Subject: Cutting and creasing machine for our print shops

We run a chain of print shops and own and repair our machines. We want a sheet-fed flatbed cutting table with a conveyor, for short runs of cartons, cards and labels. We plan to install about 300 a year.

Staff load a stack, press start and walk away. Sheets measure up to 600 x 400 mm and 1.3 mm thick. The stack is up to 100 mm high and 22 kg, and the finished work must collect in one pile of the same size. Each sheet is cut through, cut only to its backing, and creased, anywhere on its area, with no tool change by hand. Lines must fall within 0.3 mm of the print, which wanders from sheet to sheet. The tools should travel at 800 mm/s.

The machine has to roll through a 900 mm doorway and stand in a bay 3.4 m long. Our goods lifts take 400 kg. Each shop has 220 V single phase at 20 A (4 kW at most), air at 4 to 8 bar through 8 mm tube, and a PC with Ethernet. Expect one shift a day, indoors, with paper dust.

People work beside it, so nothing may draw fingers in. One stop button must take the power off every motion and leave the cutting and creasing tools clear of the sheet.

A visiting technician must be able to replace whatever wears out on site, preferably with parts any dealer stocks.

We can pay about €16,000 a machine. The builder is a sheet-metal shop with a small machining section. It can spend €40,000 on tooling for the whole machine, and its deburring tumbler takes nothing longer than 300 mm.

The designer's answer:

**Moving the tools, not the sheet**

The largest sheet covers 0.24 m². If I hold it down with 18 kPa of suction, the force can reach 0.24 x 18,000 = 4.3 kN. That settles the layout. A fixed bridge with the conveyor as the long axis would save a pair of rails. But the belt would have to slide under that load, about 860 N at a friction of 0.2, and its stretch would go into every cut. So the sheet lies still and a gantry carries the tools. The conveyor only helps each sheet in and clears the table, with the suction vented by a change-over valve while the blower keeps turning. Its worm gearmotor then needs no more than 10 N m, or about 240 N at the belt.

Through-cutting, backing cuts and creasing need three settings, so the head carries two drag knives and a steered creasing wheel. A tool changer would add a mechanism to repair. The price of three fixed tools is width: they span 82 mm, so 500 mm of carriage travel leaves 418 mm that all three reach. Lengthwise they share 844 mm.

**One sheet from the stack**

A separate feeder would need its own axis, motor and drive. I hang four suction cups behind the gantry beam instead. The gantry's 880 mm of travel draws a sheet's front edge from the feeder wall at y = 1,396 to 516. A 600 mm sheet then ends at 1,116, inside the field of suction holes (480 to 1,120) and inside the tools' reach.

If the stack stood still, the cups would need a 130 mm stroke, and their cylinder would stand above the head. So the stack rises, and a sensor holds its top 10 mm below the belt, where 30 mm of cup stroke is enough. The lift carries 22 kg of sheets and about 23 kg of its own, some 440 N of the 600 N available. Its Tr12x2 screw has a lead angle of 3.3 degrees, under the friction angle of about 6 on brass, so it holds the load without power, and no brake is needed. Air jets and thin spring fingers are to part the sheets, which must be tested: no sensor notices a double one.

**Driving a wide gantry from one side**

Two synchronised servos would drive the gantry well, but the price argues against a second motor and drive. One 400 W servo turns a cross shaft through a 3:1 belt, and a 24-tooth pulley at each end drives a steel-cord belt. At 1.27 N m this gives 1.27 x 3 / 0.0191 = 200 N, say 190 N after losses. For an estimated 21 kg that is 9 m/s², so 800 mm/s is reached in about 36 mm, with the motor at 1,200 rpm. If the far belt took all 190 N, the shaft, 18 mm thick with 15 mm ends, would twist by 0.06 mm at the belt. The carriage servo drives a 20-tooth pulley directly: 76 N for about 5 kg. Seen at the motor, the head is 5 x 1.59² = 12.6 kg cm², so I take the high-inertia version, whose rotor has 0.56. The ratio is some 22, of 30 allowed. The gantry's motor sees 21 x 0.64² = 8.6 kg cm², so its rotor needs 0.29, which is still to be confirmed.

The beam is an aluminium extrusion with a closed box 100 x 46 mm. Under the wheel's highest force, 128 N at mid-span, the box alone bows up by about 0.03 mm. An open plate would twist, because the wheel works 148 mm ahead of the beam's face.

Both rails lie on milled seats in 15 mm aluminium bed sides, which also carry deck, rollers and shafts. Each rail has 18 M4 screws. Their holes are tapped in the same set-up as the seat, within a 0.2 mm zone. With 0.3 mm allowed in the rail, that uses up the 0.5 mm of screw clearance. Shims between gantry feet and end plates take up the remaining width error. The belt clamps are slotted by one tooth, so the gantry can be squared. A camera on the head finds the printed marks and the PC corrects for them.

**Pressing without jamming the guides**

Each knife holder's nose rides on the sheet, so a knob sets the depth and the knife follows the bed. Spring-return cylinders lower the knives. The wheel has a 16 mm cylinder, and two springs lift it. They give about 9 N each when it is up and 16.5 N when it is down. Pressed at the guide rods, the arm would load its bushings with 128 N x 80 mm = 10 N m. I move the cylinder to 21 mm from the wheel's axis, and at full force the moment falls to 128 x 80 - 161 x 59 = 0.7 N m. Just before contact it is higher, 33 N x 59 mm = 1.9 N m against the springs, shared by two bushings.

The knives' cylinders stay over their rods, so that the holders can be lifted out upward. At 55 N, the 43 mm offset puts 55 x 43 / (2 x 14) = 84 N on each small bushing, close to what it can bear. At 25 N it is 38 N. Regulators set each tool's force, and I want the knives run low.

**Holding down through felt**

Polyester felt 3 mm thick spreads the suction from 187 holes in a 10 mm deck, and a knife may touch it. Under the deck hangs a folded aluminium plenum. Its 1.5 mm floor would be drawn in by several millimetres if it spanned the whole 548 mm. Ribs prop it against the deck every 120 mm, where bending is 6 x (0.018 x 120² / 12) / 1.5² = 58 MPa, of 160 at yield. A filter keeps paper dust out of the blower.

**What 300 a year can pay for**

The frame is welded steel tube; the weight limit allows it, and bolted aluminium profile would need brackets at every joint. Cabinet, covers, chute and tray are laser-cut and folded, so they need no press tools. Many of the blanks are too long for the tumbler. Exposed edges such as those of the tray and side panels are brushed, and the lift table's outline is broken on the milling machine.

The tooling money goes where a section or shape repeats: dies for beam, beam cap, rail covers and air manifold, and moulds for the two ABS end housings. These have 3 mm walls and 0.6 degrees of draft, and the edge of their notch leans so that the mould can shut on it. The cable post is a closed elbow that would need a complicated mould, so it is sintered in nylon. Rails, belts, bearings, motors, cylinders and switchgear are catalogue parts.

**Lines, assembly and repair**

The gantry's lines run in an enclosed chain on the far side, away from the operator. A second carrier arches from beam to head.

The frame comes first, then blower and stack lift. The bed is built on the bench and set on six bolts. Gantry, head, cabinet, covers and delivery follow. The felt arrives open and is spliced in place, so replacing it leaves the bed sides bolted up; the plenum's hose spigot stands 6 mm outside its edge. The technician does need splicing equipment. Side panels hang on hooks once their four knobs are out, and one lock opens both cabinet doors.

**Check against the brief**

- Sheet 600 x 400 x 1.3 mm, three operations: reach met, with 8 mm to spare at the tightest edge. Set to cut through the thickest sheet, the raised blade clears it by 6.9 mm. Cutting and creasing quality, and the suction's grip, are to be tested.
- Within 0.3 mm of the print: to be tested. Shaft twist leaves room, but belt stretch and camera error come on top.
- 800 mm/s: met on both axes by drive sizing, if the gantry motor's rotor suffices.
- Stack of 100 mm and 22 kg: at the lift the weight is met, the height missed by about 1.5 mm. Its 110 mm of stroke less the 10 mm below the belt leaves 100 mm, but the low limit switch trips that much early. Switch and buffer must sit 2 mm lower. At the tray it is missed for curled or creased work. A flat pile fits there, but stacking is to be tested. The chute's lip is some 23 mm above the pile's rear edge if the pile lies against the tray's end, and 8 mm if the backstop holds it nearer, so curled or creased work must be emptied earlier. To take the whole pile, the tray must hang lower before release, by as much as a trial pile of creased cartons shows. Its sides clear the cabinet doors that swing under it by less than 20 mm, so for a bigger drop the doors must become shorter too. Against the tray's end the pile puts about 280 N on each rear screw, besides the tray's own weight.
- Doorway: met, 814 mm over the screw heads on the end housings. Bay: met, 3.07 m with the tray fully out.
- 400 kg: met without the hood, on an estimate of 340 kg. That leaves 60 kg for the hood, so the machine is to be weighed with it on, unless it lifts off and rides separately. The four castors take 120 kg each; as three may carry it all on an uneven floor, above 360 kg they must be stronger.
- Supply: met, 9 + 2.5 + 3 + 3 = 17.5 A, or 3.85 kW. Air: the inlet fits 8 mm tube. At 4 bar the wheel has 48 N and each knife 25 N; force and flow are to be tested. Ethernet: met. The controller and the camera each need a line and the PC may have only one port, so a Gigabit network switch must come in the box; it isn't among the parts yet.
- Stop: not shown for the servos. Charge left in their drives can turn them a moment longer, so the stop relay must also disable the drives. The circuit cuts motors and valves and dumps the air, and springs lift the tools. The cup bar hangs free and may sink.
- Fingers: missed. Blocks fill the side belts' nips, and the cable post stops 25 mm from the feeder cover. The gantry itself runs open and can push with 560 N at peak. That needs a guard, which I haven't provided. Before release the machine must get an interlocked hood over the stack and the gantry's whole path that stays locked until the gantry is at rest, keeps hands out at the chute too, and passes the doorway or lifts off. The touch panel is to stay outside it. Behind the start and halt buttons the head would overhang the panel by 40 mm at the front of its travel, so the buttons sit on the tower's front face and the panel takes their place, 35 mm clear of the head. The model doesn't have the hood yet, nor the lower tray and the shorter doors.
- Repair on site: to be tested. Wheel springs and knife bushings have the least margin, so they are the spares to stock, with the creasing wheel and separator fingers, which no dealer has.
- One shift a day in paper dust: missed at the cabinet, whose fan needs a filter. The life of guides and belts is to be worked out.
- €16,000 and €40,000 of tooling: not costed. Parts, dies and moulds must be priced before release. The single gantry servo, the cups on the gantry, folded sheet and catalogue parts serve the price; keeping moulds to two small housings serves the tooling limit.

design.py (build123d, millimetres) builds the pieces and their assembly, and ends with product, the parts list, where each made piece names the folder of its shop programs. Its other words: bodies: what moves as one, the first standing still; joins: how the copies of a body hold; joints: a tree, each at 0 in the pose drawn; stops: copies that meet at the end of a range; couples: gears, screws, belts and cables; springs: their two ends; cables: drawn only; order: each copy with the way it comes from, and how far; show: about six seconds of the product at work; carries: the load of its use; yearly: how many are made in a year; spec: the ratings, loads, sizes and flows of such a product; drives: what moves each axis; tools: tool points with their payload; tolerances: datums, sizes and fits that matter, by piece. Part 1 of 5:

FILE: design.py
"""Sheet-fed flatbed cutter: stack feeder, vacuum conveyor, gantry with two knives and a creasing wheel, chute and tray.

x runs across the machine (operator at -x), y from the cabinet's delivery face to the feeder, z up from the floor.
"""
import math
from collections import namedtuple
from itertools import product as grid

from build123d import *


# Body
BODY_X, BODY_Y, HEIGHT = 375, 1920, 1060
SKIRT_Z, CABINET_Z, FASCIA_Z, TAB_Z, LEDGE_Z, LIP_Z, TOP_Z = 65, 540, 620, 727, 805, 835, 860
SKIN, THIN = 2, 1.5
CABINET_Y, TAB_Y, SLOT_END_Y, FILLER_Y = 320, 346, 1440, 409
TOWER_X, LEDGE_X, FEEDER_COVER_X = 250, 348, 257
FAR_LEDGE_X, FEEDER_SKIRT_Z = 364, 732  # room for the cable post; the skirts reach below the lowered table
RAIL_COVER_X = (250, 338)
FEEDER_COVER_Y = (SLOT_END_Y + BODY_Y - SKIN) / 2
PANEL_Y, PANEL_LENGTH, PANEL_TOP, PULL_Z, PULL_HOLE = 1126, 1432, FASCIA_Z - 2, 526, (122, 36)
HOOK_Y, HOOK_X, HOOK_PLATE = 500, (355, 361), 4
DOOR_X, DOOR_Z, DOOR_DEPTH, DOOR_GAP, DOOR_LIFT = 341, (95, 505), 20, 3, 0.8
PIVOT_X, PIVOT_Y, DOOR_SWING = 327, 11, 103
LOCK_X, LOCK_Z, CAM_PLAY = 55, 300, 0.5
KEEP_Y, KEEP_Z = 13, 260  # a pin of the near door lies behind the far one, so one lock shuts both
GUARD_Y, GUARD_TOP = 165, 800
FAN_Y, FAN_Z, FAN_PITCH = 158, 275, 105
BUTTON_HOLE, STOP_AT, BUTTON_Z, BUTTON_X = 22.4, (-313, 0, 735), 800, (-334, -291)
TOUCH_AT, TOUCH_BODY = (-313, 95, TOP_Z), (70, 140)  # clear of the head at the front of its travel
POCKET_X, POCKET_Y, POCKET_DEPTH = (272, 352), (24, 146), 38
INLET_Y, INLET_Z, LAN_Z, SWITCH_Z = 240, 130, (420, 460), 230

# Welded frame
FRAME_X, FRAME_Z, TUBE_W, TUBE_H, POST_W, TUBE_WALL, TUBE_R = 369, (83, 690), 40, 60, 120, 3, 6
POST_X, INNER_X = FRAME_X - TUBE_W / 2, FRAME_X - TUBE_W
POST_Y = (CABINET_Y + POST_W / 2, BODY_Y - SKIN - POST_W / 2)
TUBE_Z = (FRAME_Z[0] + TUBE_H / 2, FRAME_Z[1] - TUBE_H / 2)
TOP_CROSS_Y, LOW_CROSS_Y = (420, 900, 1400, 1898), (420, 1030, 1190, 1898)
SOLE, FOOT_OFFSET, CASTOR_X = 10, -35, 255
STIRRUP_X, STIRRUP_Z, STIRRUP = (-100, 262), 496, 3
LUG_Y, LUG_PITCH, LUG_Z = (348, 523, 1273, 1441, 1886), 24, (746, 792)

# Bed and conveyor
FELT_Z, FELT, FELT_WIDTH = 855, 3, 450
ROLLER_D, ROLLER_WALL, ROLLER_X, ROLLER_Y = 80, 3, 232, (215, 1315)
DECK_TOP = FELT_Z - FELT
ROLLER_Z, DECK_Z = DECK_TOP - ROLLER_D / 2, DECK_TOP - 10
BED_X, BED_FACE, BED_Y, BED_TOP = 290, 305, (150, 1456), 857
SEAT, SEAT_W, CROWN, CROWN_LENGTH = 1, 16, 0.4, 120  # milled seats of rails and deck; taper of the rollers' ends
DECK_Y, SUCTION_Y, SUCTION_PITCH, SUCTION_HOLES = (264, 1268), 800, 40, (11, 17)
PLENUM_X, PLENUM_Y, PLENUM_Z, PLENUM_RIM = 274, 400, 797, 15
GASKET, GASKET_FREE, RIB_PITCH = 2, 3, 120
SPIGOT_X, SPIGOT_Y, SPIGOT_D = -251, 500, 40
BLOWER_X, BLOWER_Y, BLOWER_Z, BLOWER_PORT = -191, 1110, FRAME_Z[0] + TUBE_H + 20, (60, -170, 57)

# Rails (HG15) and belts (HTD 5M, 15 wide)
RAIL_H, BLOCK_H, BLOCK_HOLES, RAIL_PITCH = 15, 28, 26, 60
BELT, BELT_W, BELT_OUT = 1.7, 15, 12
CLAMP_TEETH, CLAMP_SQUEEZE, CLAMP_SCREW_X, CLAMP_SCREW_PITCH, CLAMP_SHIFT = 8, 0.2, 12.2, 20, 2.5  # teeth at each end of a belt
TUG, TUG_REACH, TUG_SCREW_Z = 3, 26, 11
NIP_GUARD_END, NIP_SCREW_X = 57, (38, 50)  # the belt clamps stop short of the guards, even with the buffers squeezed
SIDE_RAIL_Y, SIDE_RAIL_Z, SIDE_RAIL_LENGTH = 879, 812, 1042
CROSS_Y, CROSS_Z, IDLER_Y = 300, 745, 1440
SERVO_Y, SERVO_Z, SERVO_PLATE, SERVO_HOLES = 230, 630, 6, 49.5
PITCH_R = {20: 15.3, 24: 18.5, 60: 47.2}  # radius over the teeth
OVERRUN, SWITCH_BED_Z, SWITCH_BEAM_X = 3, 776, 296  # a limit switch trips so far beyond the end of travel

# Gantry: its y counts from the face of the beam
BEAM_FACE, GANTRY_MID, GANTRY_TRAVEL = 860, 38, (-455, 425)
BEAM_X, BEAM_DEPTH, BEAM_Z, WEB, WEB_TOP = 375, 100, (880, 926), 8, 989
CAP_FRONT, CAP_Z, CAP_WALL = -26, (953, 992), 2.5
END_PLATE, FOOT_LEG, FOOT_Z, FOOT_LENGTH, BLOCK_SPAN = 20, 10, (808, 832), 140, 76
SHIM, END_SCREW_Y, END_SCREW_Z = 0.5, (-38, 0, 38), 822
HOUSING_X, HOUSING_LENGTH, HOUSING_TOP, HOUSING_NOTCH, HOUSING_WALL = (345, 405), 146, 998, (397, 894), 3
HOUSING_DRAFT, HOUSING_BEVEL, HOUSING_SCREW_Y, HOUSING_SCREW_Z = 0.6, 7, (35, 75), 934
NOTCH_LEAN, NOTCH_R = 3.5, 2  # the mould's halves shut along the notch's upper edge, so it leans
BEAM_RAIL_Z, BEAM_RAIL_LENGTH, BEAM_BELT_Z, BEAM_PULLEY_X = 916, 630, 958, 342
CUP_X, CUP_Y, CUP_BAR_Z, CUP_STROKE = (-150, -50, 50, 150), 155, (898, 904), 30
CUP_LIP_Z, CUP_TUBE_Z, SENSOR_Y, SENSOR_Z = 875, 918, 138, 890
CARRIER_X, CARRIER_Y, CARRIER_D, CARRIER_Z, CARRIER_BEND_X = -88, 124, 18, (895, 1004), -168
CHAIN_X, CHAIN_D, CHAIN_Z, CHAIN_BEND_Y, CHAIN_WALL = 351, 22, (703, 788), 1272, 2
LOOP_CLAMP_Y, TROUGH_END_Y, DUCT_Y, DUCT_END_Y, BRACKET = 1017, 1570, 119.5, 160, 24

# Head: its x counts from the middle of the carriage
HEAD_X, HEAD_REACH, HEAD_HALF = 122, 250, 66
CARRIAGE_Y, HEAD_FACE, HEAD_Z, SHELF_Z = -48, -58, 875, (996, 1004)
HEAD_FRONT, HEAD_BACK, HEAD_CREASE, HEAD_DROP, HEAD_R = -192, 135, -65, 13, 14
KNIFE_X, KNIFE_Y, KNIFE_STROKE, KNIFE_ROD_Y, KNIFE_ROD_SPAN = (-40, -13), -112, 10, -69, 15
BLADE_OUT, NOSE_RESERVE = 0.7, 0.5
ROD_BLOCK_X, ROD_BLOCK_Z, ROD_BAR_Z = (-56, 3), (933, 943), (876, 884)
SLIDE_Y, SLIDE_Z, RING_Z, HOLDER_D = (-81, -59), (895, 923), (882, 892), 12
WHEEL_X, WHEEL_Y, WHEEL_Z, WHEEL_D, WHEEL_STROKE = 42, -148, 879, 20, 15
WHEEL_ROD_Y, WHEEL_ROD_SPAN, STEER_Y = -68, 28, WHEEL_Y + 48.6  # centres for a belt of 158
STEER_SLIDE = (STEER_Y - 3.5, STEER_Y + 1)  # the motor slides in to take the belt, and out to tension it
WHEEL_PUSH_Y = -127  # the cylinder pushes beside the spindle, which spares the bushings
ARM_Z, BOSS_Z, SEAT_Z, HOUSING_Z, COLLAR_Z = (950, 960), 925, (884, 892), 912, (899, 911)
STEER_HOLES, STEER_SCREW_Z = 31, ARM_Z[1] - 3.5  # hole square of a NEMA 17 motor; seat of its screws
CAMERA_X, CAMERA_Y = 3, -160

# Feeder
WALL_Y, WALL, WALL_Z, FINGER_X, JET_X, JET_Z = 1396, 3, (728, 852), (-180, -90, 0, 90, 180), (-135, -45, 45, 135), 844
MANIFOLD_Z = JET_Z - 2.5  # its bore lies under the jets, which blow at the top sheets
FINGER, FINGER_RISE, FINGER_OVERLAP = 0.15, 3, 2
TABLE_X, TABLE_Y, TABLE, LIFT_STROKE = 250, (1400, 2095), 5, 110
TABLE_CORNER, DOG, APRON_Y, LIFT_ROD_D, LIFT_ROD_LENGTH = (222, 1465), 3, BODY_Y + 3, 25, 370
LIFT_Y, LIFT_ROD_X, LIFT_ROD_Y, CRADLE_Z, YOKE_Z = 1680, 150, (1490, 1810), (586, 590), 712
STACK_GUIDE_X, STACK_GUIDE_Y, STACK_STOP_Y, STACK_GUIDE_H, STACK_GUIDE_FOOT = 180, 1655, 1945, 92, 48

# Delivery
CHUTE_X, CHUTE_TOP, CHUTE_FRONT, CHUTE_SLOPE, CHUTE_LOW = 241, (168, 811), -238, 18, 579
TRAY_ROOT, TRAY_SLOPE, TRAY_LENGTH, TRAY_END_H = (-244, 575), 8.5, 722, 124
TRAY_PIVOT, TRAY_PIN, EAR_SLOPE, NOTCHES, NOTCH_PITCH = (-203, 591), (-22, 573), 4.5, 7, 25
CHUTE_BOLTS = ((30, 655), (140, 750))
GUIDE_LENGTH, GUIDE_BEND, GUIDE_FLARE, CHUTE_GUIDE_H, TRAY_GUIDE_H = 305, 185, 10, 58, 118
MAGNET_X, CHUTE_MAGNET_Y, TRAY_MAGNET_Y, STACK_MAGNET, POLE = 22, (52, 208), (52, 130, 208), 34, (10, 50)

# Electrical bay
BAY_Y, BAY_X, BAY_Z, BAY_PLATE, DIN_Z, UNIT_Z = 296, 310, (115, 485), 4, 190, 390
EARTH_X, EARTH_Z, DOOR_EARTH, FRAME_EARTH_Z, FASCIA_EARTH = 215, (104, 130), (290, 150), 511, (440, 740)
WAY_X, WAY_HALF, WAY_Y = 313, 56, (110, 290)
BOARD_SIZE, BOARD_HOLES, BOARD_X, BOARD_STAND = (110, 80), (100, 70), 225, 8
BOARD_SOCKETS = {"GANTRY_FRONT": -42, "GANTRY_REAR": -35, "LIFT_LOW": -28, "JET": -21, "PRESSURE": -14, "SUCTION": -7, "DUMP": 0, "STACK": 7, "BEAM": 27}
BOARD_EDGE_X, BOARD_EDGE_SOCKETS = 50, {"TOWER": 10, "STOP": -12}

# Frames of the sub-assemblies
HERE, TURNED, FLIPPED = Location(), Rot(0, 0, 180), Rot(0, 180, 0)
GANTRY = Pos(0, BEAM_FACE, 0)
HEAD = GANTRY * Pos(HEAD_X, 0, 0)
SPINDLE = HEAD * Pos(WHEEL_X, WHEEL_Y, 0)
CHUTE = Pos(0, *CHUTE_TOP) * Rot(CHUTE_SLOPE, 0, 0)
TRAY = Pos(0, *TRAY_ROOT) * Rot(TRAY_SLOPE, 0, 0)
EAR = Pos(0, *TRAY_PIN) * Rot(EAR_SLOPE, 0, 0)
CHUTE_GUIDES = (CHUTE * Pos(-115, -350, 0), CHUTE * Pos(200, -358, 0))
TRAY_GUIDES = (TRAY * Pos(-176, -312, 0), TRAY * Pos(200, -316, 0))
BACKSTOP = TRAY * Pos(8, -617, 0)
PX, NX, PY, NY, UP, DOWN = (1, 0, 0), (-1, 0, 0), (0, 1, 0), (0, -1, 0), (0, 0, 1), (0, 0, -1)
CUT, KEEP = Mode.SUBTRACT, Mode.INTERSECT


# ---------------------------------------------------------------- features

def pm(half, middle=0):
    return (middle - half, middle + half)


def row(count, pitch, middle=0):
    return [middle + (k - (count - 1) / 2) * pitch for k in range(count)]


def aim(at, way):
    """A place whose z points along way; its x lies along y if way is along x, else along x."""
    return Location(Plane(at, x_dir=PY if way[0] else PX, z_dir=way))


def across(axis, at):
    """The sketch plane across an axis. Its points are (y, z), (x, z) or (x, y)."""
    return {"x": Plane.YZ.offset(at), "y": Plane.XZ.offset(-at), "z": Plane.XY.offset(at)}[axis]


def contour(points):
    """A sketch from corners (u, v) or (u, v, radius)."""
    with BuildSketch() as sketch:
        Polygon(*[p[:2] for p in points], align=None)
        for u, v, radius in [p for p in points if len(p) > 2 and p[2]]:
            fillet(sketch.vertices().sort_by_distance((u, v, 0))[0], radius)
    return sketch.sketch


def oblong(u, v, radius=0):
    return [(u[0], v[0], radius), (u[1], v[0], radius), (u[1], v[1], radius), (u[0], v[1], radius)]


def pad(axis, sketch, span, mode=Mode.ADD, at=HERE):
    """Extrudes a sketch along an axis from one level to another."""
    way = Plane(at).from_local_coords(Vector({"x": PX, "y": PY, "z": UP}[axis])) - at.position
    extrude(at * across(axis, span[0]).location * sketch, span[1] - span[0], dir=way, mode=mode)


def prism(axis, points, span, mode=Mode.ADD, at=HERE):
    pad(axis, contour(points), span, mode, at)


def slots(axis, ends, width, span, at=HERE):
    """Cuts round-ended slots, each between two centres."""
    with BuildSketch() as sketch:
        for a, b in ends:
            SlotCenterPoint(((a[0] + b[0]) / 2, (a[1] + b[1]) / 2), b, width)
    pad(axis, sketch.sketch, span, CUT, at)


def folded(axis, line, t, span, at=HERE):
    """Bent sheet. The line is one face, and the metal lies to its left (to its right if t < 0). A third number is an inside radius other than t."""
    ways = [(Vector(b[:2]) - Vector(a[:2])).normalized() for a, b in zip(line, line[1:])]
    face, back = [], []
    for point, before, after in zip(line, ways[:1] + ways, ways + ways[-1:]):
        shift = Vector(0, 0, t).cross(before + after) / (1 + before.dot(after))
        turn, inside = before.cross(after).Z * t, point[2] if len(point) > 2 else abs(t)
        radii = (0, 0) if abs(turn) < 1e-9 else (inside + abs(t), inside) if turn > 0 else (inside, inside + abs(t))
        face.append((*point[:2], radii[0]))
        back.append((point[0] + shift.X, point[1] + shift.Y, radii[1]))
    prism(axis, face + back[::-1], span, at=at)


def block(x, y, z, mode=Mode.ADD):
    with Locations((sum(x) / 2, sum(y) / 2, sum(z) / 2)):
        Box(abs(x[1] - x[0]), abs(y[1] - y[0]), abs(z[1] - z[0]), mode=mode)


def rods(starts, way, d, length, mode=Mode.ADD):
    with Locations(*[aim(start, way) for start in starts]):
        Cylinder(d / 2, length, align=(Align.CENTER, Align.CENTER, Align.MIN), mode=mode)


def holes(starts, way, d, depth):
    rods(starts, way, d, depth, CUT)


def lead_ins(starts, way, d, size=0.5):
    """Chamfers the mouths of bores."""
    with Locations(*[aim(start, way) for start in starts]):
        Cone(d / 2 + size, d / 2, size, align=(Align.CENTER, Align.CENTER, Align.MIN), mode=CUT)


def drafted(x, y, z, radii, datum, mode=Mode.ADD):
    """A body along x with a rounded oblong section, which has these sizes at datum and narrows toward +x. radii: lower and upper corners."""
    def section(at):
        less = (at - datum) * math.tan(math.radians(HOUSING_DRAFT))
        (front, back), (low, high) = (y[0] + less, y[1] - less), (z[0] + less, z[1] - less)
        return across("x", at).location * contour([(front, low, radii[0] - less), (back, low, radii[0] - less), (back, high, radii[1] - less), (front, high, radii[1] - less)])
    loft([section(at) for at in x], ruled=True, mode=mode)


def disc(d, z, mode=Mode.ADD):
    rods([(0, 0, z[0])], UP, d, z[1] - z[0], mode)


def turned(profile, mode=Mode.ADD):
    """Revolves corners (radius, z) about z."""
    revolve(Plane.XZ.location * contour(profile), Axis.Z, mode=mode)


def hexagon(flats, z):
    prism("z", [(flats / math.sqrt(3) * math.cos(k * math.pi / 3), flats / math.sqrt(3) * math.sin(k * math.pi / 3)) for k in range(6)], z)


def box_tube(axis, w, h, span):
    prism(axis, oblong(pm(w / 2), pm(h / 2), TUBE_R), span)
    prism(axis, oblong(pm(w / 2 - TUBE_WALL), pm(h / 2 - TUBE_WALL), TUBE_R - TUBE_WALL), span, CUT)


def mirrored(shape):
    with BuildPart() as p:
        mirror(shape, Plane.YZ)
    return p.part


def seen_from(frame, y, z):
    """Where a point of the machine's side view lies in a sloping frame."""
    point = (frame.inverse() * Pos(0, y, z)).position
    return point.Y, point.Z


# ---------------------------------------------------------------- screws

CAP, BUTTON, SUNK, GRUB, KNOB = "ISO4762", "ISO7380", "ISO10642", "ISO4026", "knurled panel screw"
PITCH = {3: 0.5, 4: 0.7, 5: 0.8, 6: 1, 8: 1.25, 12: 1.75, 16: 2}
CLEAR = {3: 3.4, 4: 4.5, 5: 5.5, 6: 6.6, 8: 9}
COUNTERBORE = {3: 6.5, 4: 8, 5: 10, 6: 11, 8: 15}
CAP_HEAD = {3: 5.5, 4: 7, 5: 8.5, 6: 10, 8: 13}
BUTTON_HEAD = {3: 5.7, 4: 7.6, 5: 9.5, 6: 10.5, 8: 14}
RIVET_NUT = {5: (7, 11.5), 6: (9, 14)}  # hole and length
CLINCH_HOLE, WELD_NUT, WASHER = 4.2, 3.5, 1.6
Screws = namedtuple("Screws", "kind d length seats sunk", defaults=[0])


def each(value):
    return value if isinstance(value, (tuple, list)) else (value,)


def seats(way, x, y, z, *frames):
    """Seats of screws that are driven along way, at every combination of x, y and z, in each frame."""
    return [frame * aim(point, [-c for c in way]) for frame in frames or [HERE] for point in grid(each(x), each(y), each(z))]


def paired(way, x, y, z, frame=HERE):
    """The same on both sides of the machine; x and way are those of the far side."""
    return seats((-way[0], *way[1:]), [-v for v in each(x)], y, z, frame) + seats(way, x, y, z, frame)


def screw_holes(part, name, clear=(), tapped=(), through=(), inserted=()):
    """Cuts the holes that a piece needs for these sets of screws, wherever its copies stand."""
    room = part.part.bounding_box()
    for group in (*clear, *tapped, *through, *inserted):
        s, spots = SCREWS[group], {}
        for seat in (place.inverse() * seat for place in PLACES[name] for seat in s.seats):
            shank = [(seat * Pos(0, 0, -s.length * k / 8)).position for k in range(9)]
            if any(all(lo - 0.1 <= c <= hi + 0.1 for lo, c, hi in zip(room.min, point, room.max)) for point in shank):
                spots[tuple(round(c, 2) + 0 for c in (*shank[0], *shank[-1]))] = seat
        with Locations(*spots.values()):
            down, thread = (Align.CENTER, Align.CENTER, Align.MAX), s.length + 1.5
            if group in clear:
                Cylinder(CLEAR[s.d] / 2, s.length, align=down, mode=CUT)
                if s.kind == SUNK:
                    Cone(s.d / 2, 1.12 * s.d, 0.62 * s.d, align=down, mode=CUT)
                if s.sunk:
                    Cylinder(COUNTERBORE[s.d] / 2, s.sunk, align=(Align.CENTER, Align.CENTER, Align.MIN), mode=CUT)
            elif group in tapped:
                Cylinder(s.d / 2, thread, align=down, mode=CUT)
                Cylinder((s.d - PITCH[s.d]) / 2, thread + 3 * PITCH[s.d], align=down, mode=CUT)
            elif group in inserted:
                Cylinder((RIVET_NUT[s.d][0] if s.d in RIVET_NUT else CLINCH_HOLE) / 2, s.length, align=down, mode=CUT)
            else:
                Cylinder(s.d / 2, s.length + 8, align=down, mode=CUT)


def sides(x, y=0, z=0, frame=HERE):
    """Near and far place of a piece whose +x points outward."""
    return [frame * Pos(-x, y, z) * TURNED, frame * Pos(x, y, z)]


def outward(x, y, z, frame=HERE):
    """Near and far place of a round piece whose +z points outward."""
    return [frame * aim((-x, y, z), NX), frame * aim((x, y, z), PX)]


def spots(x, y, z, frame=HERE, turn=HERE):
    return [frame * Pos(*point) * turn for point in grid(each(x), each(y), each(z))]


# Places worked out from the sizes
RAIL_FACE, FOOT_FACE = BED_FACE - SEAT, BEAM_X - SHIM
BLOCK_FACE, END_FACE, TOE_Z = RAIL_FACE + BLOCK_H, BEAM_X + END_PLATE, CROSS_Z + PITCH_R[24] + BELT
SWITCH_Y = [BEAM_FACE + GANTRY_MID + end + beyond for end, beyond in zip(GANTRY_TRAVEL, pm(FOOT_LENGTH / 2 + OVERRUN))]
CHAIN_HALF, CLAMP_SCREW_Y = CHAIN_D / 2 + CHAIN_WALL, row(4, CLAMP_SCREW_PITCH)
LEDGE_BELT_Z, SERVO_X = BEAM_BELT_Z - PITCH_R[20] - BELT, SERVO_PLATE - INNER_X
HOUSING_FRONT = GANTRY_MID - HOUSING_LENGTH / 2
BLOCK_Y, BEAM_BLOCK_X = pm(BLOCK_SPAN / 2, GANTRY_MID), pm(31)
KNIFE_RODS = [x + side for x in KNIFE_X for side in pm(KNIFE_ROD_SPAN / 2)]
WHEEL_RODS = pm(WHEEL_ROD_SPAN / 2, WHEEL_X)
FOOT_DOWELS, HEAD_DOWELS = [(y, 817) for y in pm(60, GANTRY_MID)], [(x, BEAM_RAIL_Z) for x in pm(54)]
CAP_PORTS, BEAM_PORTS = ((-12, 92), 984), ((8, 92), (888, 918))
STUD_X, STUD_Z, EAR_X = 354, 905, 13
ON_BEAM = GANTRY * Pos(0, 50, BEAM_Z[1])
LIFT_BUSHES = spots(pm(LIFT_ROD_X), LIFT_ROD_Y, CRADLE_Z[1])
SIDE_CLAMPS = [place * Rot(180, 0, 0) for place in sides(BED_FACE + BELT_OUT, GANTRY_MID, TOE_Z - BELT, GANTRY)]
HEAD_CLAMP = HEAD * Pos(0, -BELT_OUT, LEDGE_BELT_Z + BELT) * Rot(0, 0, -90)
SIDE_TUGS, BEAM_TUG = outward(BED_X - TUG, IDLER_Y, CROSS_Z), GANTRY * aim((-BEAM_PULLEY_X, WEB, BEAM_BELT_Z), PY) * TURNED
MOVING_END = GANTRY * Pos(CHAIN_X, DUCT_END_Y + BRACKET / 2, CHAIN_Z[1])
SIDE_PULLEYS = outward(BED_FACE, CROSS_Y, CROSS_Z)
NIP_GUARDS = [*SIDE_PULLEYS, *(place * TURNED for place in outward(BED_FACE, IDLER_Y, CROSS_Z))]
BIG_PULLEY, SERVO_PULLEY = aim((-INNER_X, CROSS_Y, CROSS_Z), NX), aim((-INNER_X, SERVO_Y, SERVO_Z), NX)
BEAM_PULLEY = GANTRY * aim((BEAM_PULLEY_X, 0, BEAM_BELT_Z), NY) * Rot(0, 0, 90)
SIDE_PULLEYS = [place * Rot(0, 0, turn) for place, turn in zip(SIDE_PULLEYS, (-90, 90))]
BIG_PULLEY, SERVO_PULLEY = BIG_PULLEY * Rot(0, 0, -90), SERVO_PULLEY * Rot(0, 0, -90)
STEER_PULLEYS = [HEAD * Pos(WHEEL_X, y, ARM_Z[1] + 1) for y in (STEER_Y, WHEEL_Y)]
BUFFERS = [*(place for y in pm(SIDE_RAIL_LENGTH / 2 + 12, SIDE_RAIL_Y) for place in outward(BED_FACE, y, SIDE_RAIL_Z)),
           *(GANTRY * aim((x, 0, BEAM_RAIL_Z), NY) for x in pm(BEAM_RAIL_LENGTH / 2 + 12))]
BLOWER = Pos(BLOWER_X, BLOWER_Y, BLOWER_Z)
BLOWER_FEET = (pm(125), pm((LOW_CROSS_Y[2] - LOW_CROSS_Y[1]) / 2))
GEARBOX = Pos(BED_FACE, ROLLER_Y[0], ROLLER_Z)
AIR_UNIT, DUMP_VALVE, JET_VALVE = Pos(200, BODY_Y - SKIN, 420), Pos(265, BODY_Y - SKIN, 420), Pos(120, 1560, CRADLE_Z[1])

# Units on the electrical plate: x, z, width, height, depth. Each has two screws, 6 beyond its top and bottom.
BAY_UNITS = {"Gantry servo drive": (-265, UNIT_Z, 45, 150, 140), "Carriage servo drive": (-200, UNIT_Z, 45, 150, 140),
             "Conveyor driver": (-135, UNIT_Z, 34, 106, 76), "Lift driver": (-90, UNIT_Z, 34, 106, 76), "Steering driver": (-45, UNIT_Z, 34, 106, 76),
             "Motion controller": (70, UNIT_Z, 150, 110, 36), "Mains filter": (260, DIN_Z, 50, 86, 40)}
# Units on the top-hat rail: x, width, height, depth
RAIL_UNITS = {"Breaker": (180, 36, 82, 70), "Drive breaker": (152, 18, 82, 70), "Drive contactor": (120, 45, 78, 86), "Blower contactor": (60, 45, 78, 86),
              "Stop relay": (5, 23, 100, 112), "Power supply": (-80, 86, 124, 126), "Terminal row": (-200, 104, 50, 44)}
# Units on the beam: x, length, depth, height. Each has two screws, 5 beyond its ends.
BEAM_UNITS = {"Valve bank": (-150, 100, 56, 42), "Regulator block": (-20, 90, 30, 60), "Ejector": (85, 50, 18, 30), "Beam junction": (190, 80, 44, 28)}
HEAD_JUNCTION = HEAD * Pos(0, 30, SHELF_Z[1])

# Screws on the gantry, head, pulleys and blower go in with medium threadlocker.
SCREWS = {
    # frame and covers
    "Cabinet bolt": Screws(CAP, 6, 16, paired(PY, POST_X, CABINET_Y - SKIN, (120, 300, 490))),
    "Rear panel screw": Screws(BUTTON, 5, 12, paired(NY, POST_X, BODY_Y, (140, 380, 640))),
    "Filler screw": Screws(SUNK, 3, 8, paired(NX, FRAME_X + SKIN + 1, (CABINET_Y + 1 + FILLER_Y) / 2, (100, 600))),
    "Panel knob": Screws(KNOB, 5, 12, paired(NX, FRAME_X + THIN, pm(PANEL_LENGTH / 2 - 15, PANEL_Y), (96, 538))),
    "Fascia screw": Screws(BUTTON, 4, 8, paired(NX, BODY_X, (LUG_Y[0] + LUG_PITCH / 2, LUG_Y[3] - LUG_PITCH / 2), LUG_Z)),
    "Fascia low screw": Screws(BUTTON, 4, 5, paired(NX, BODY_X, LUG_Y[1:3], 670)),
    "Feeder cover screw": Screws(BUTTON, 4, 8, paired(NX, BODY_X, (LUG_Y[3] + LUG_PITCH / 2, LUG_Y[4] + LUG_PITCH / 2), LUG_Z)),
    "Tower tab screw": Screws(BUTTON, 4, 8, paired(NX, BODY_X, LUG_Y[0] - LUG_PITCH / 2, LUG_Z)),
    "Tower top screw": Screws(BUTTON, 4, 12, paired(DOWN, (BED_X + BED_FACE) / 2, TAB_Y - 12, TOP_Z)),
    "Guard screw": Screws(CAP, 4, 10, seats(DOWN, pm(150), GUARD_Y - 15, CABINET_Z + SKIN)),
    "Tower foot screw": Screws(CAP, 4, 10, paired(UP, (275, 330), 62, CABINET_Z - SKIN)),
    "Touch panel screw": Screws(CAP, 3, 6, seats(UP, pm(28), pm(76), -SKIN, Pos(TOUCH_AT))),
    "Tower terminal screw": Screws(BUTTON, 4, 8, seats(PY, pm(22, STOP_AT[0]), 0, 662)),
    "Rail cover screw": Screws(BUTTON, 4, 12, paired(DOWN, (BED_X + BED_FACE) / 2, pm(530, (TAB_Y + SLOT_END_Y) / 2), TOP_Z)),
    "Fan screw": Screws(BUTTON, 4, 12, seats(PX, -BODY_X - 1.5, pm(FAN_PITCH / 2, FAN_Y), pm(FAN_PITCH / 2, FAN_Z))),
    "Mullion screw": Screws(CAP, 4, 10, seats(DOWN, 0, 35, DOOR_Z[0] + SKIN) + seats(UP, 0, 35, DOOR_Z[1] - SKIN)),
    "Catch screw": Screws(CAP, 3, 8, seats(NY, -12, DOOR_DEPTH + SKIN, pm(12, 400))),
    "Cam screw": Screws(BUTTON, 4, 8, seats(NY, LOCK_X, DOOR_DEPTH + SKIN + CAM_PLAY + 2, LOCK_Z)),
    "Top pivot": Screws(CAP, 4, 12, seats(DOWN, pm(PIVOT_X), PIVOT_Y, DOOR_Z[1] + SKIN + WELD_NUT)),
    "Bottom pivot": Screws(CAP, 4, 12, seats(UP, pm(PIVOT_X), PIVOT_Y, DOOR_Z[0] - SKIN - WELD_NUT)),
    # electrics and air
    "Bay plate screw": Screws(CAP, 5, 12, seats(PY, pm(BAY_X - 10), BAY_Y, (BAY_Z[0] + 12, BAY_Z[1] - 12))),
    "Bay unit screw": Screws(CAP, 4, 8, [seat for x, z, _, h, _ in BAY_UNITS.values() for seat in seats(PY, x, BAY_Y - 3, pm(h / 2 + 6, z))]),
    "Earth screw": Screws(CAP, 5, 12, seats(PY, EARTH_X, BAY_Y - 1, EARTH_Z[1]) + seats(PY, pm(45, EARTH_X), CABINET_Y - SKIN - 1, EARTH_Z[0])),
    "Top-hat screw": Screws(BUTTON, 4, 6, seats(PY, (-265, -25, 210), BAY_Y - 1, DIN_Z)),
    "Board screw": Screws(CAP, 3, 6, seats(PY, pm(BOARD_HOLES[0] / 2, BOARD_X), BAY_Y - BOARD_STAND - 1.6, pm(BOARD_HOLES[1] / 2, UNIT_Z))),
    "Loop clamp screw": Screws(CAP, 3, 8, seats(PX, INNER_X - 4, pm(8, LOOP_CLAMP_Y), TUBE_Z[1] + 12)),
    "Blower screw": Screws(CAP, 6, 10, seats(DOWN, *BLOWER_FEET, 4, BLOWER)),
    "Air unit screw": Screws(BUTTON, 5, 10, seats(NY, pm(20), SKIN, 25, AIR_UNIT)),
    "Dump valve screw": Screws(BUTTON, 5, 10, seats(NY, pm(12), SKIN, 25, DUMP_VALVE)),
    "Jet valve screw": Screws(CAP, 4, 8, seats(DOWN, pm(30), 0, 3, JET_VALVE)),
    # bed
    "Bed bolt": Screws(CAP, 8, 20, paired(UP, (BED_X + BED_FACE) / 2, TOP_CROSS_Y[:3], FRAME_Z[1] - TUBE_WALL)),
    "Deck screw": Screws(CAP, 5, 25, paired(NX, BED_FACE, row(4, 320, sum(DECK_Y) / 2), DECK_Z + 5)),
    "Plenum screw": Screws(CAP, 4, 12, paired(UP, PLENUM_X + 9, row(5, 180, SUCTION_Y), DECK_Z - GASKET - THIN) + seats(UP, pm(120), pm(PLENUM_Y + 9, SUCTION_Y), DECK_Z - GASKET - THIN)),
    "Flange unit screw": Screws(CAP, 8, 25, paired(PX, BED_X - 11, pm(35.5, ROLLER_Y[0]), ROLLER_Z)),
    "Insert set screw": Screws(GRUB, 5, 5, paired(DOWN, BED_X - 25, ROLLER_Y[0], ROLLER_Z + 15)),
    "Gearbox screw": Screws(CAP, 6, 25, seats(PX, BED_X - BED_FACE, pm(25), -42, GEARBOX)),
    "Take-up screw": Screws(CAP, 5, 25, paired(PX, BED_X - 14, ROLLER_Y[1], pm(19, ROLLER_Z)), 6),
    "Jack screw": Screws(CAP, 8, 50, paired(NY, BED_X - 10, ROLLER_Y[1] + 37, ROLLER_Z)),  # with a locking patch
    "Side rail screw": Screws(CAP, 4, 16, paired(NX, RAIL_FACE + 9.7, row(18, RAIL_PITCH, SIDE_RAIL_Y), SIDE_RAIL_Z), 6),
    "Side buffer screw": Screws(CAP, 5, 25, seats(DOWN, 0, 0, 15, *BUFFERS[:4]), 12),
    "Side idler screw": Screws(CAP, 6, 30, paired(PX, BED_X - TUG, IDLER_Y, CROSS_Z)),
    "Side tug screw": Screws(CAP, 5, 16, seats(NX, BED_Y[1] - IDLER_Y + 16, 0, TUG_SCREW_Z, *SIDE_TUGS)),
    "Nip guard screw": Screws(CAP, 4, 25, seats(DOWN, NIP_SCREW_X, 0, 15, *NIP_GUARDS), 5),
    "Servo plate screw": Screws(CAP, 6, 20, seats(NX, SERVO_X + WASHER, (345, 378), pm(24, SERVO_Z))),
    "Gantry servo screw": Screws(CAP, 5, 12, seats(NX, SERVO_X + 6, pm(SERVO_HOLES / 2, SERVO_Y), pm(SERVO_HOLES / 2, SERVO_Z))),
    "Side pulley set screw": Screws(GRUB, 4, 6, seats(NX, 15.5, 0, BELT_OUT, *SIDE_PULLEYS, BIG_PULLEY)),
    "Servo set screw": Screws(GRUB, 4, 6, seats(NX, 12, 0, BELT_OUT, SERVO_PULLEY, BEAM_PULLEY)),
    # gantry
    "Foot screw": Screws(CAP, 4, 14, paired(NX, BLOCK_FACE + FOOT_LEG, [y + d for y in BLOCK_Y for d in pm(BLOCK_HOLES / 2)], pm(BLOCK_HOLES / 2, SIDE_RAIL_Z), GANTRY), 33),
    "Side clamp screw": Screws(CAP, 3, 16, seats(DOWN, CLAMP_SCREW_X, CLAMP_SCREW_Y, 6, *SIDE_CLAMPS)),
    "End plate screw": Screws(CAP, 6, 30, paired(NX, END_FACE, [GANTRY_MID + y for y in END_SCREW_Y], END_SCREW_Z, GANTRY)),
    "Beam screw": Screws(CAP, 6, 35, paired(NX, END_FACE, *BEAM_PORTS, GANTRY)),
    "Cap screw": Screws(CAP, 4, 30, paired(NX, END_FACE, *CAP_PORTS, GANTRY)),
    "Housing screw": Screws(BUTTON, 4, 20, paired(NX, HOUSING_X[1], HOUSING_SCREW_Y, HOUSING_SCREW_Z, GANTRY)),
    "Housing front screw": Screws(BUTTON, 4, 10, paired(PY, STUD_X, HOUSING_FRONT, STUD_Z, GANTRY)),
    "Beam rail screw": Screws(CAP, 4, 20, seats(PY, row(11, RAIL_PITCH), -9.7, BEAM_RAIL_Z, GANTRY), 6),
    "Beam buffer screw": Screws(CAP, 5, 25, seats(DOWN, 0, 0, 15, *BUFFERS[4:]), 12),
    "Beam idler screw": Screws(CAP, 6, 20, seats(NY, -BEAM_PULLEY_X, WEB + TUG, BEAM_BELT_Z, GANTRY)),
    "Beam tug screw": Screws(CAP, 5, 35, seats(PX, -END_FACE, WEB + TUG_SCREW_Z, BEAM_BELT_Z, GANTRY)),
    "Carriage servo screw": Screws(CAP, 5, 14, seats(NY, pm(SERVO_HOLES / 2, BEAM_PULLEY_X), WEB + 6, pm(SERVO_HOLES / 2, BEAM_BELT_Z), GANTRY)),
    "Beam unit screw": Screws(CAP, 4, 8, [seat for x, length, _, _ in BEAM_UNITS.values() for seat in seats(DOWN, pm(length / 2 + 5, x), 0, 3, ON_BEAM)]),
    "Carrier tray screw": Screws(CAP, 4, 10, seats(NY, (-310, -100), BEAM_DEPTH + SKIN, 918, GANTRY)),
    "Cable post screw": Screws(CAP, 4, 12, seats(NY, (305, 328), BEAM_DEPTH + 5, 918, GANTRY)),
    "Chain end screw": Screws(CAP, 3, 8, seats(UP, pm(10), 0, -CHAIN_HALF - 4, MOVING_END)),
    "Fixed end screw": Screws(BUTTON, 3, 8, seats(DOWN, CARRIER_X + 18, pm(5, CARRIER_Y), BEAM_Z[0] + 7, GANTRY)),
    "Cup cylinder screw": Screws(CAP, 4, 30, seats(NY, pm(22), BEAM_DEPTH + 21, 918, GANTRY)),
    "Cup bar screw": Screws(CAP, 4, 12, seats(UP, pm(20), BEAM_DEPTH + 11, CUP_BAR_Z[0], GANTRY)),
    # head
    "Carriage screw": Screws(CAP, 4, 20, seats(PY, [x + d for x in BEAM_BLOCK_X for d in pm(BLOCK_HOLES / 2)], -BLOCK_H - 15.5, pm(BLOCK_HOLES / 2, BEAM_RAIL_Z), HEAD), 4.5),
    "Head clamp screw": Screws(CAP, 3, 14, seats(DOWN, CLAMP_SCREW_X, CLAMP_SCREW_Y, 6, HEAD_CLAMP)),
    "Head plate screw": Screws(CAP, 5, 16, seats(PY, BEAM_BLOCK_X, HEAD_FACE + 5.5, (BEAM_RAIL_Z, 944), HEAD), 5.5),
    "Shelf screw": Screws(CAP, 4, 16, seats(DOWN, (*pm(56), *pm(18)), HEAD_FACE + 5, SHELF_Z[1], HEAD)),
    "Rod block screw": Screws(CAP, 4, 12, seats(PY, pm(24.5, sum(KNIFE_X) / 2), HEAD_FACE - 4, 955, HEAD)),
    "Rod bar screw": Screws(CAP, 3, 25, seats(PY, KNIFE_X, HEAD_FACE - 18, sum(ROD_BAR_Z) / 2, HEAD)),
    "Rod set screw": Screws(GRUB, 3, 6, seats(PY, KNIFE_RODS, KNIFE_ROD_Y - 8, sum(ROD_BLOCK_Z) / 2, HEAD)),
    "Knife clamp screw": Screws(CAP, 3, 10, seats(PY, KNIFE_X, SLIDE_Y[0] - 5, (905, 912), HEAD)),
    "Spring seat screw": Screws(CAP, 4, 40, seats(PY, (14, WHEEL_X), HEAD_FACE - 32, sum(SEAT_Z) / 2, HEAD)),
    "Spindle housing screw": Screws(CAP, 3, 12, seats(DOWN, pm(12), pm(12), ARM_Z[1] - 3.5, SPINDLE), 3.5),
    "Steering motor screw": Screws(CAP, 3, 10, seats(DOWN, pm(STEER_HOLES / 2, WHEEL_X), pm(STEER_HOLES / 2, STEER_Y), STEER_SCREW_Z, HEAD)),
    "Steering set screw": Screws(GRUB, 3, 4, seats(NX, 6, 0, 12, STEER_PULLEYS[0]) + seats(NX, 7.5, 0, 12, STEER_PULLEYS[1])),
    "Fork set screw": Screws(GRUB, 4, 8, seats(PY, 0, -11.5, COLLAR_Z[0] + 4.5, SPINDLE)),
    "Wheel cylinder screw": Screws(CAP, 3, 40, seats(DOWN, WHEEL_X - 10, WHEEL_PUSH_Y - 10, SHELF_Z[1] + 34, HEAD) + seats(DOWN, WHEEL_X + 10, WHEEL_PUSH_Y + 10, SHELF_Z[1] + 34, HEAD)),
    "Camera screw": Screws(CAP, 3, 12, seats(DOWN, pm(10, CAMERA_X), CAMERA_Y, SHELF_Z[1], HEAD)),
    "Head junction screw": Screws(CAP, 4, 10, seats(DOWN, pm(45), 0, 3, HEAD_JUNCTION)),
    "Moving end screw": Screws(CAP, 3, 10, seats(DOWN, pm(7), CARRIER_Y - 19, SHELF_Z[1] + 4, HEAD)),
    "Head cover screw": Screws(BUTTON, 3, 8, paired(NX, HEAD_HALF + THIN, (-162, -136, 0, 82), sum(SHELF_Z) / 2, HEAD) + paired(NX, HEAD_HALF + THIN, HEAD_FACE + 5, (897, 942), HEAD)),
    # feeder
    "Cradle screw": Screws(CAP, 6, 16, seats(NY, pm(120), TOP_CROSS_Y[2] + TUBE_W / 2 + 4, TUBE_Z[1]) + seats(PY, pm(120), TOP_CROSS_Y[3] - TUBE_W / 2 - 4, TUBE_Z[1])),
    "Lift bush screw": Screws(CAP, 5, 12, seats(DOWN, pm(25.5), 0, 8, *LIFT_BUSHES) + seats(DOWN, 0, pm(25.5), 8, *LIFT_BUSHES)),
    "Lift motor screw": Screws(CAP, 4, 10, seats(DOWN, pm(23.57), pm(23.57, LIFT_Y), CRADLE_Z[1])),
    "Lift nut screw": Screws(CAP, 3, 8, seats(DOWN, pm(14), LIFT_Y, YOKE_Z + 3)),
    "Lift rod screw": Screws(SUNK, 6, 20, seats(DOWN, pm(LIFT_ROD_X), LIFT_ROD_Y, FELT_Z)),
    "Apron screw": Screws(BUTTON, 4, 6, seats(UP, row(3, 180), APRON_Y + 16, FELT_Z - TABLE - SKIN)),
    "Feeder wall screw": Screws(CAP, 5, 12, paired(PX, BED_X - WALL, WALL_Y - 25, (800, 836))),
    "Manifold screw": Screws(SUNK, 4, 12, seats(NY, pm(160), WALL_Y, MANIFOLD_Z - 13)),
    "Finger screw": Screws(BUTTON, 3, 5, seats(DOWN, FINGER_X, WALL_Y - 21, WALL_Z[1] + FINGER)),
    # delivery
    "Chute bolt": Screws(CAP, 5, 20, [seat for y, z in CHUTE_BOLTS for seat in paired(PX, CHUTE_X - SKIN, y, z)]),
    "Chute screw": Screws(SUNK, 3, 6, paired(DOWN, CHUTE_X - 20, (-170, -297), 0, CHUTE)),
    "Chute front screw": Screws(BUTTON, 3, 6, paired(PY, CHUTE_X - 16, CHUTE_FRONT, 630)),
    "Tray screw": Screws(BUTTON, 8, 12, paired(NX, CHUTE_X + SKIN, *TRAY_PIVOT) + paired(NX, CHUTE_X + SKIN, *TRAY_PIN)),
}


# ---------------------------------------------------------------- list of pieces

BLACK, GREY, PALE, SILVER, ALUMINIUM, ZINC = "#232325 paint", "#a4a5ab paint", "#9b9b97 paint", "#c3c4c9 paint", "aluminium", "zinc steel"
PIECES, PLACES = {}, {}


def listed(name, entry, places):
    PIECES[name], PLACES[name] = entry, list(places)
    return lambda function: function


def made(name, material, finish, places=(HERE,), **more):
    """Enters a piece that the shop makes, with the places of its copies."""
    return listed(name, {"folder": name.lower().replace(" ", "_").replace("-", "_"), "material": material, "finish": finish, **more}, places)


def bought(name, sold_as, places, finish=None, grams=None, threads=None, **more):
    """Enters a standard part or a unit, with the places of its copies."""
    entry = {"bought": sold_as, "finish": finish, "grams": grams, "threads": threads, **more}
    return listed(name, {key: value for key, value in entry.items() if value}, places)


def male(d, start, end, pitch=None):
    return [{"male": True, "d": d, "pitch": pitch or PITCH[d], "from": list(start), "to": list(end)}]


def female(d, starts, way, depth, pitch=None):
    return [{"male": False, "d": d, "pitch": pitch or PITCH[d], "from": list(s), "to": [c + depth * w for c, w in zip(s, way)]} for s in starts]


def thread_holes(name):
    """Cuts the tapped holes that a piece lists."""
    for thread in PIECES[name]["threads"]:
        run = Vector(thread["to"]) - Vector(thread["from"])
        if not thread["male"]:
            holes([thread["from"]], tuple(run.normalized()), thread["d"], run.length)


def plugs(part, name):
    """Adds a keyed plug, or a fitting, wherever a cable or tube ends on a bought unit."""
    room = part.part.bounding_box()
    for line, place in grid(CABLES, PLACES[name]):
        for (_, point, heading), sense in ((line["through"][0], 1), (line["through"][-1], -1)):
            end = place.inverse() * Location(Plane(point, z_dir=Vector(heading) * sense))
            if line["d"] < 12 and all(lo - 1 < c < hi + 1 for lo, c, hi in zip(room.min, end.position, room.max)):
                with Locations(end):
                    Cylinder(line["d"] / 2 + 2, 10)
                    with Locations((line["d"] / 2 + 2, 0, 0)):
                        Box(1.4, 1.6, 10)
                    Cylinder(line["d"] / 2 + 0.3, 5, align=(Align.CENTER, Align.CENTER, Align.MIN), mode=CUT)


def corners(x, y, z):
    return list(grid(each(x), each(y), each(z)))

# ---------------------------------------------------------------- frame

def post(name, **screws):
    with BuildPart() as p:
        box_tube("z", TUBE_W, POST_W, (0, FRAME_Z[1] - FRAME_Z[0]))
        screw_holes(p, name, **screws)
    return p.part


@made("Front post", "mild steel S235", BLACK, spots(pm(POST_X), POST_Y[0], FRAME_Z[0]))
def make_front_post():
    return post("Front post", tapped=["Filler screw"], inserted=["Cabinet bolt", "Panel knob", "Servo plate screw"])


@made("Rear post", "mild steel S235", BLACK, spots(pm(POST_X), POST_Y[1], FRAME_Z[0]))
def make_rear_post():
    return post("Rear post", inserted=["Rear panel screw", "Panel knob"])


@made("Post cap", "mild steel S235", BLACK, [place for y in POST_Y for place in sides(POST_X, y, FRAME_Z[1])])
def make_post_cap():
    inset = TUBE_WALL + 0.1
    with BuildPart() as p:
        prism("z", oblong(pm(TUBE_W / 2 - inset), pm(POST_W / 2 - inset), TUBE_R - TUBE_WALL), (-TUBE_WALL, 0))
    return p.part


@made("Long rail", "mild steel S235", BLACK, spots(pm(POST_X), sum(POST_Y) / 2, TUBE_Z))
def make_long_rail():
    with BuildPart() as p:
        box_tube("y", TUBE_W, TUBE_H, pm((POST_Y[1] - POST_Y[0] - POST_W) / 2))
        holes([(0, 0, -TUBE_H / 2)], UP, 6, TUBE_WALL)  # vent for welding
        screw_holes(p, "Long rail", tapped=["Loop clamp screw"])
    return p.part


@made("Top cross member", "mild steel S235", BLACK, spots(0, TOP_CROSS_Y, TUBE_Z[1]))
def make_top_cross_member():
    with BuildPart() as p:
        box_tube("x", TUBE_W, TUBE_H, pm(INNER_X))
        holes([(x, 0, -TUBE_H / 2) for x in pm((BED_X + BED_FACE) / 2)], UP, 16, TUBE_WALL)  # way in for the bed bolts
        screw_holes(p, "Top cross member", ["Bed bolt"], inserted=["Cradle screw"])
    return p.part


@made("Low cross member", "mild steel S235", BLACK, spots(0, LOW_CROSS_Y, TUBE_Z[0]))
def make_low_cross_member():
    with BuildPart() as p:
        box_tube("x", TUBE_W, TUBE_H, pm(INNER_X))
        holes([(BLOWER_X + x, 0, TUBE_H / 2) for x in BLOWER_FEET[0]], DOWN, RIVET_NUT[6][0], TUBE_WALL)
    return p.part


@made("Cable stirrup", "mild steel S235", BLACK, spots(0, TOP_CROSS_Y[:3], 0))
def make_cable_stirrup():  # the leads that run along the frame are tied to it
    (near, far), top = STIRRUP_X, FRAME_Z[1] - TUBE_H
    with BuildPart() as p:
        folded("y", [(near, top), (near, STIRRUP_Z), (far, STIRRUP_Z), (far, top)], STIRRUP, pm(12))
    return p.part


@made("Sole plate", "mild steel S235", BLACK, [Pos(side * POST_X, y, FRAME_Z[0] - SOLE / 2) * turn for y in POST_Y for side, turn in ((-1, FLIPPED), (1, HERE))],
      threads=female(16, [(0, FOOT_OFFSET, -SOLE / 2)], UP, SOLE) + female(12, [(CASTOR_X - POST_X, -10, -SOLE / 2)], UP, SOLE))
def make_sole_plate():
    with BuildPart() as p:
        prism("z", oblong((CASTOR_X - POST_X - 30, TUBE_W / 2), pm(POST_W / 2), 6), pm(SOLE / 2))
        thread_holes("Sole plate")
    return p.part

@made("Cover lug", "mild steel S235", BLACK, [place for y in LUG_Y for place in sides(FRAME_X, y, FRAME_Z[1])])
def make_cover_lug():
    with BuildPart() as p:
        prism("x", oblong(pm(22), (-50, LEDGE_Z - 5 - FRAME_Z[1]), 3), (0, BODY_X - SKIN - FRAME_X))
        screw_holes(p, "Cover lug", through=["Fascia screw", "Fascia low screw"])
    return p.part


@made("Panel hook", "mild steel S235", BLACK, [place for y in pm(HOOK_Y, PANEL_Y) for place in sides(0, y)])
def make_panel_hook():  # carries a side panel by its top hem while the knobs are out; the hem rides up the ramp and drops over the nib
    (nib, ramp), rail, hem, stem, nose = HOOK_X, FRAME_Z[1] - TUBE_H, PANEL_TOP - THIN, pm(5, INNER_X + 12), FRAME_X - 5
    with BuildPart() as p:
        prism("y", [(stem[0], rail), (stem[0], hem - 12, 3), (nose, hem - 12, 3), (nose, hem), (ramp, hem), (nib + 2, PANEL_TOP), (nib, PANEL_TOP), (nib, hem), (stem[1], hem, 2), (stem[1], rail)], pm(HOOK_PLATE / 2))
    return p.part


@made("Chain trough", "steel DC01", BLACK, [Pos(CHAIN_X, 0, FRAME_Z[1])])
def make_chain_trough():  # guides the lower run of the gantry's cable chain on the far rail
    half, height = CHAIN_HALF + 3, 22
    with BuildPart() as p:
        folded("y", [(-half, height), (-half, 0), (half, 0), (half, height)], SKIN, (LOOP_CLAMP_Y + 17, TROUGH_END_Y))
    return p.part


# ---------------------------------------------------------------- cabinet

@made("Cabinet shell", "steel DC01", BLACK)
def make_cabinet_shell():
    sill = 46
    with BuildPart() as p:
        folded("z", [(-BODY_X, CABINET_Y), (-BODY_X, 0), (BODY_X, 0), (BODY_X, CABINET_Y)], SKIN, (SKIRT_Z, CABINET_Z))
        block(pm(DOOR_X), (0, SKIN), (DOOR_Z[0] - 5, DOOR_Z[1] + 5), CUT)
        folded("x", [(0, DOOR_Z[0] - 8), (0, DOOR_Z[0]), (sill, DOOR_Z[0])], -SKIN, pm(DOOR_X - SKIN))
        folded("x", [(0, DOOR_Z[1] + 8), (0, DOOR_Z[1]), (sill, DOOR_Z[1])], SKIN, pm(DOOR_X - SKIN))
        holes([(-BODY_X, FAN_Y, FAN_Z)], PX, 114, SKIN)
        slots("x", [((60, z), (160, z)) for z in row(8, 14, 420)], 6, (BODY_X - SKIN, BODY_X))  # air outlet
        holes([(BODY_X, INLET_Y, INLET_Z)], NX, 20.4, SKIN)
        holes([(BODY_X, INLET_Y, z) for z in (SWITCH_Z, *LAN_Z)], NX, BUTTON_HOLE, SKIN)
        screw_holes(p, "Cabinet shell", ["Fan screw", "Mullion screw", "Top pivot", "Bottom pivot"])
    return p.part


def cabinet_deck():
    prism("z", [(SKIN - BODY_X, SKIN, SKIN), (BODY_X - SKIN, SKIN, SKIN), (BODY_X - SKIN, CABINET_Y - SKIN), (SKIN - BODY_X, CABINET_Y - SKIN)], (0, SKIN))
    holes(corners(pm(PIVOT_X), PIVOT_Y, 0), UP, 9, SKIN)  # way in for the door pivots


@made("Cabinet floor", "steel DC01", BLACK, [Pos(0, 0, SKIRT_Z)])
def make_cabinet_floor():
    with BuildPart() as p:
        cabinet_deck()
    return p.part


@made("Cabinet top", "steel DC01", BLACK, [Pos(0, 0, CABINET_Z - SKIN)])
def make_cabinet_top():
    with BuildPart() as p:
        cabinet_deck()
        for x in pm(WAY_X):
            prism("z", oblong(pm(WAY_HALF, x), WAY_Y, 12), (0, SKIN), CUT)  # cable ways into the towers
        screw_holes(p, "Cabinet top", ["Tower foot screw", "Guard screw"])
    return p.part


CABLE_SLOT, CABLE_SLOT_W = ((-230, 511), (260, 511)), 36


@made("Cabinet back", "steel DC01", BLACK, [Pos(0, CABINET_Y, 0)])
def make_cabinet_back():
    with BuildPart() as p:
        prism("y", oblong(pm(BODY_X - SKIN), (SKIRT_Z, CABINET_Z)), (-SKIN, 0))
        slots("y", [CABLE_SLOT], CABLE_SLOT_W, (-SKIN, 0))  # cable way into the frame
        holes([(seat.position.X, 0, seat.position.Z) for seat in SCREWS["Bay plate screw"].seats], NY, CLEAR[5], SKIN)
        screw_holes(p, "Cabinet back", ["Cabinet bolt", "Earth screw"])
    return p.part


@made("Belt guard", "steel DC01", BLACK)
def make_belt_guard():  # shuts the way from under the chute to the belts and into the cabinet
    with BuildPart() as p:
        folded("x", [(GUARD_Y - 27, CABINET_Z), (GUARD_Y, CABINET_Z), (GUARD_Y, GUARD_TOP)], SKIN, pm(TOWER_X - 1))
        screw_holes(p, "Belt guard", ["Guard screw"])
    return p.part


@made("Mullion", "steel DC01", BLACK)
def make_mullion():
    with BuildPart() as p:
        folded("x", [(45, DOOR_Z[0]), (DOOR_DEPTH, DOOR_Z[0]), (DOOR_DEPTH, DOOR_Z[1]), (45, DOOR_Z[1])], -SKIN, pm(20))
        screw_holes(p, "Mullion", ["Mullion screw", "Catch screw"])
    return p.part


@made("Near door", "steel DC01", BLACK)
def make_near_door():
    x, z, corner = (DOOR_GAP - DOOR_X, -DOOR_GAP / 2), (DOOR_Z[0] + DOOR_GAP, DOOR_Z[1] - DOOR_LIFT), 2 * SKIN + 0.5
    with BuildPart() as p:
        folded("z", [(x[0], DOOR_DEPTH), (x[0], 0), (x[1], 0), (x[1], DOOR_DEPTH)], SKIN, (z[0] + corner, z[1] - corner))
        folded("x", [(DOOR_DEPTH, z[0]), (0, z[0]), (0, z[1]), (DOOR_DEPTH, z[1])], -SKIN, (x[0] + corner, x[1] - corner))
        holes([(-PIVOT_X, PIVOT_Y, z[0])], UP, 4.2, z[1] - z[0])
        holes([(x[1], KEEP_Y, KEEP_Z)], NX, 5, SKIN)
    return p.part


@made("Far door", "steel DC01", BLACK)
def make_far_door():
    with BuildPart() as p:
        mirror(make_near_door(), Plane.YZ)
        holes([(LOCK_X, 0, LOCK_Z)], PY, 19.2, SKIN)
        slots("x", [((KEEP_Y, KEEP_Z), (DOOR_DEPTH + 4, KEEP_Z))], 8, (0, DOOR_GAP + SKIN))
    return p.part


@made("Bay plate", "galvanised steel DX51D", "zinc steel")
def make_bay_plate():
    with BuildPart() as p:
        prism("y", oblong(pm(BAY_X), BAY_Z, 5), (BAY_Y, BAY_Y + BAY_PLATE))
        holes([(seat.position.X, BAY_Y, seat.position.Z) for seat in SCREWS["Board screw"].seats], PY, 3, BAY_PLATE)
        screw_holes(p, "Bay plate", ["Bay plate screw", "Earth screw"], ["Bay unit screw", "Top-hat screw"])
    return p.part


@made("Interface board", "FR4", "green plastic", [aim((BOARD_X, BAY_Y - BOARD_STAND, UNIT_Z), NY)])
def make_interface_board():
    with BuildPart() as p:
        prism("z", oblong(pm(BOARD_SIZE[0] / 2), pm(BOARD_SIZE[1] / 2)), (0, 1.6))
        holes([(x, y, 0) for x in pm(BOARD_HOLES[0] / 2) for y in pm(BOARD_HOLES[1] / 2)], UP, 3.2, 1.6)
    return p.part


# ---------------------------------------------------------------- towers and covers

TOWER_R = 10


def tower_shell(side):
    span = sorted((side * (TOWER_X + SKIN), side * (BODY_X - SKIN)))
    folded("x", [(75, CABINET_Z), (0, CABINET_Z), (0, TOP_Z, TOWER_R - SKIN), (TAB_Y, TOP_Z)], -SKIN, span)


@made("Near tower shell", "steel DC01", BLACK)
def make_near_tower_shell():
    with BuildPart() as p:
        tower_shell(-1)
        holes([STOP_AT, *corners(BUTTON_X, 0, BUTTON_Z)], PY, BUTTON_HOLE, SKIN)
        prism("z", oblong(pm(TOUCH_BODY[0] / 2 + 0.5), pm(TOUCH_BODY[1] / 2 + 0.5), 1), (-SKIN, 0), CUT, Pos(TOUCH_AT))
        screw_holes(p, "Near tower shell", ["Touch panel screw", "Tower terminal screw", "Tower foot screw", "Tower top screw"])
    return p.part


@made("Far tower shell", "steel DC01", BLACK)
def make_far_tower_shell():
    with BuildPart() as p:
        tower_shell(1)
        prism("z", oblong(POCKET_X, POCKET_Y, 4), (TOP_Z - SKIN, TOP_Z), CUT)
        screw_holes(p, "Far tower shell", ["Tower foot screw", "Tower top screw"])
    return p.part


@made("Tool pocket", "steel DC01", BLACK, [Pos(sum(POCKET_X) / 2, sum(POCKET_Y) / 2, TOP_Z - SKIN)])
def make_tool_pocket():
    x, y, corner = (POCKET_X[1] - POCKET_X[0]) / 2 + THIN, (POCKET_Y[1] - POCKET_Y[0]) / 2 + THIN, 2 * THIN + 0.5
    with BuildPart() as p:
        folded("y", [(-x, 0), (-x, -POCKET_DEPTH), (x, -POCKET_DEPTH), (x, 0)], THIN, pm(y - corner))
        folded("x", [(-y, 0), (-y, -POCKET_DEPTH), (y, -POCKET_DEPTH), (y, 0)], THIN, pm(x - corner))
    return p.part


@made("Tower outer side", "steel DC01", BLACK, spots(pm(BODY_X - SKIN / 2), 0, 0))
def make_tower_outer_side():
    with BuildPart() as p:
        prism("x", [(0, CABINET_Z), (CABINET_Y, CABINET_Z), (CABINET_Y, TAB_Z), (TAB_Y, TAB_Z, 2), (TAB_Y, TOP_Z), (0, TOP_Z, TOWER_R)], pm(SKIN / 2))
        screw_holes(p, "Tower outer side", ["Tower tab screw"])
    return p.part


@made("Tower inner side", "steel DC01", BLACK, spots(pm(TOWER_X + SKIN / 2), 0, 0))
def make_tower_inner_side():
    back, arch = ROLLER_Y[0] - 19, ROLLER_Z + 16
    with BuildPart() as p:
        prism("x", [(0, CABINET_Z), (back, CABINET_Z), (back, arch, 16), (DECK_Y[0] - 4, arch, 3), (DECK_Y[0] - 4, TOP_Z), (0, TOP_Z, TOWER_R)], pm(SKIN / 2))
        screw_holes(p, "Tower inner side", ["Chute bolt"])
    return p.part


def fascia(ledge):
    front, back = TAB_Y + 1, SLOT_END_Y + 3
    with BuildPart() as p:
        folded("y", [(BODY_X, FASCIA_Z), (BODY_X, LEDGE_Z), (ledge, LEDGE_Z)], SKIN, (front, back))
        block((BODY_X - SKIN, BODY_X), (CABINET_Y + 1, front), (FASCIA_Z, TAB_Z - 1))
        screw_holes(p, "Far fascia", ["Fascia screw", "Fascia low screw"])
    return p.part


@made("Far fascia", "steel DC01", GREY)
def make_far_fascia():
    return fascia(FAR_LEDGE_X)


@made("Near fascia", "steel DC01", GREY)
def make_near_fascia():
    return mirrored(fascia(LEDGE_X))
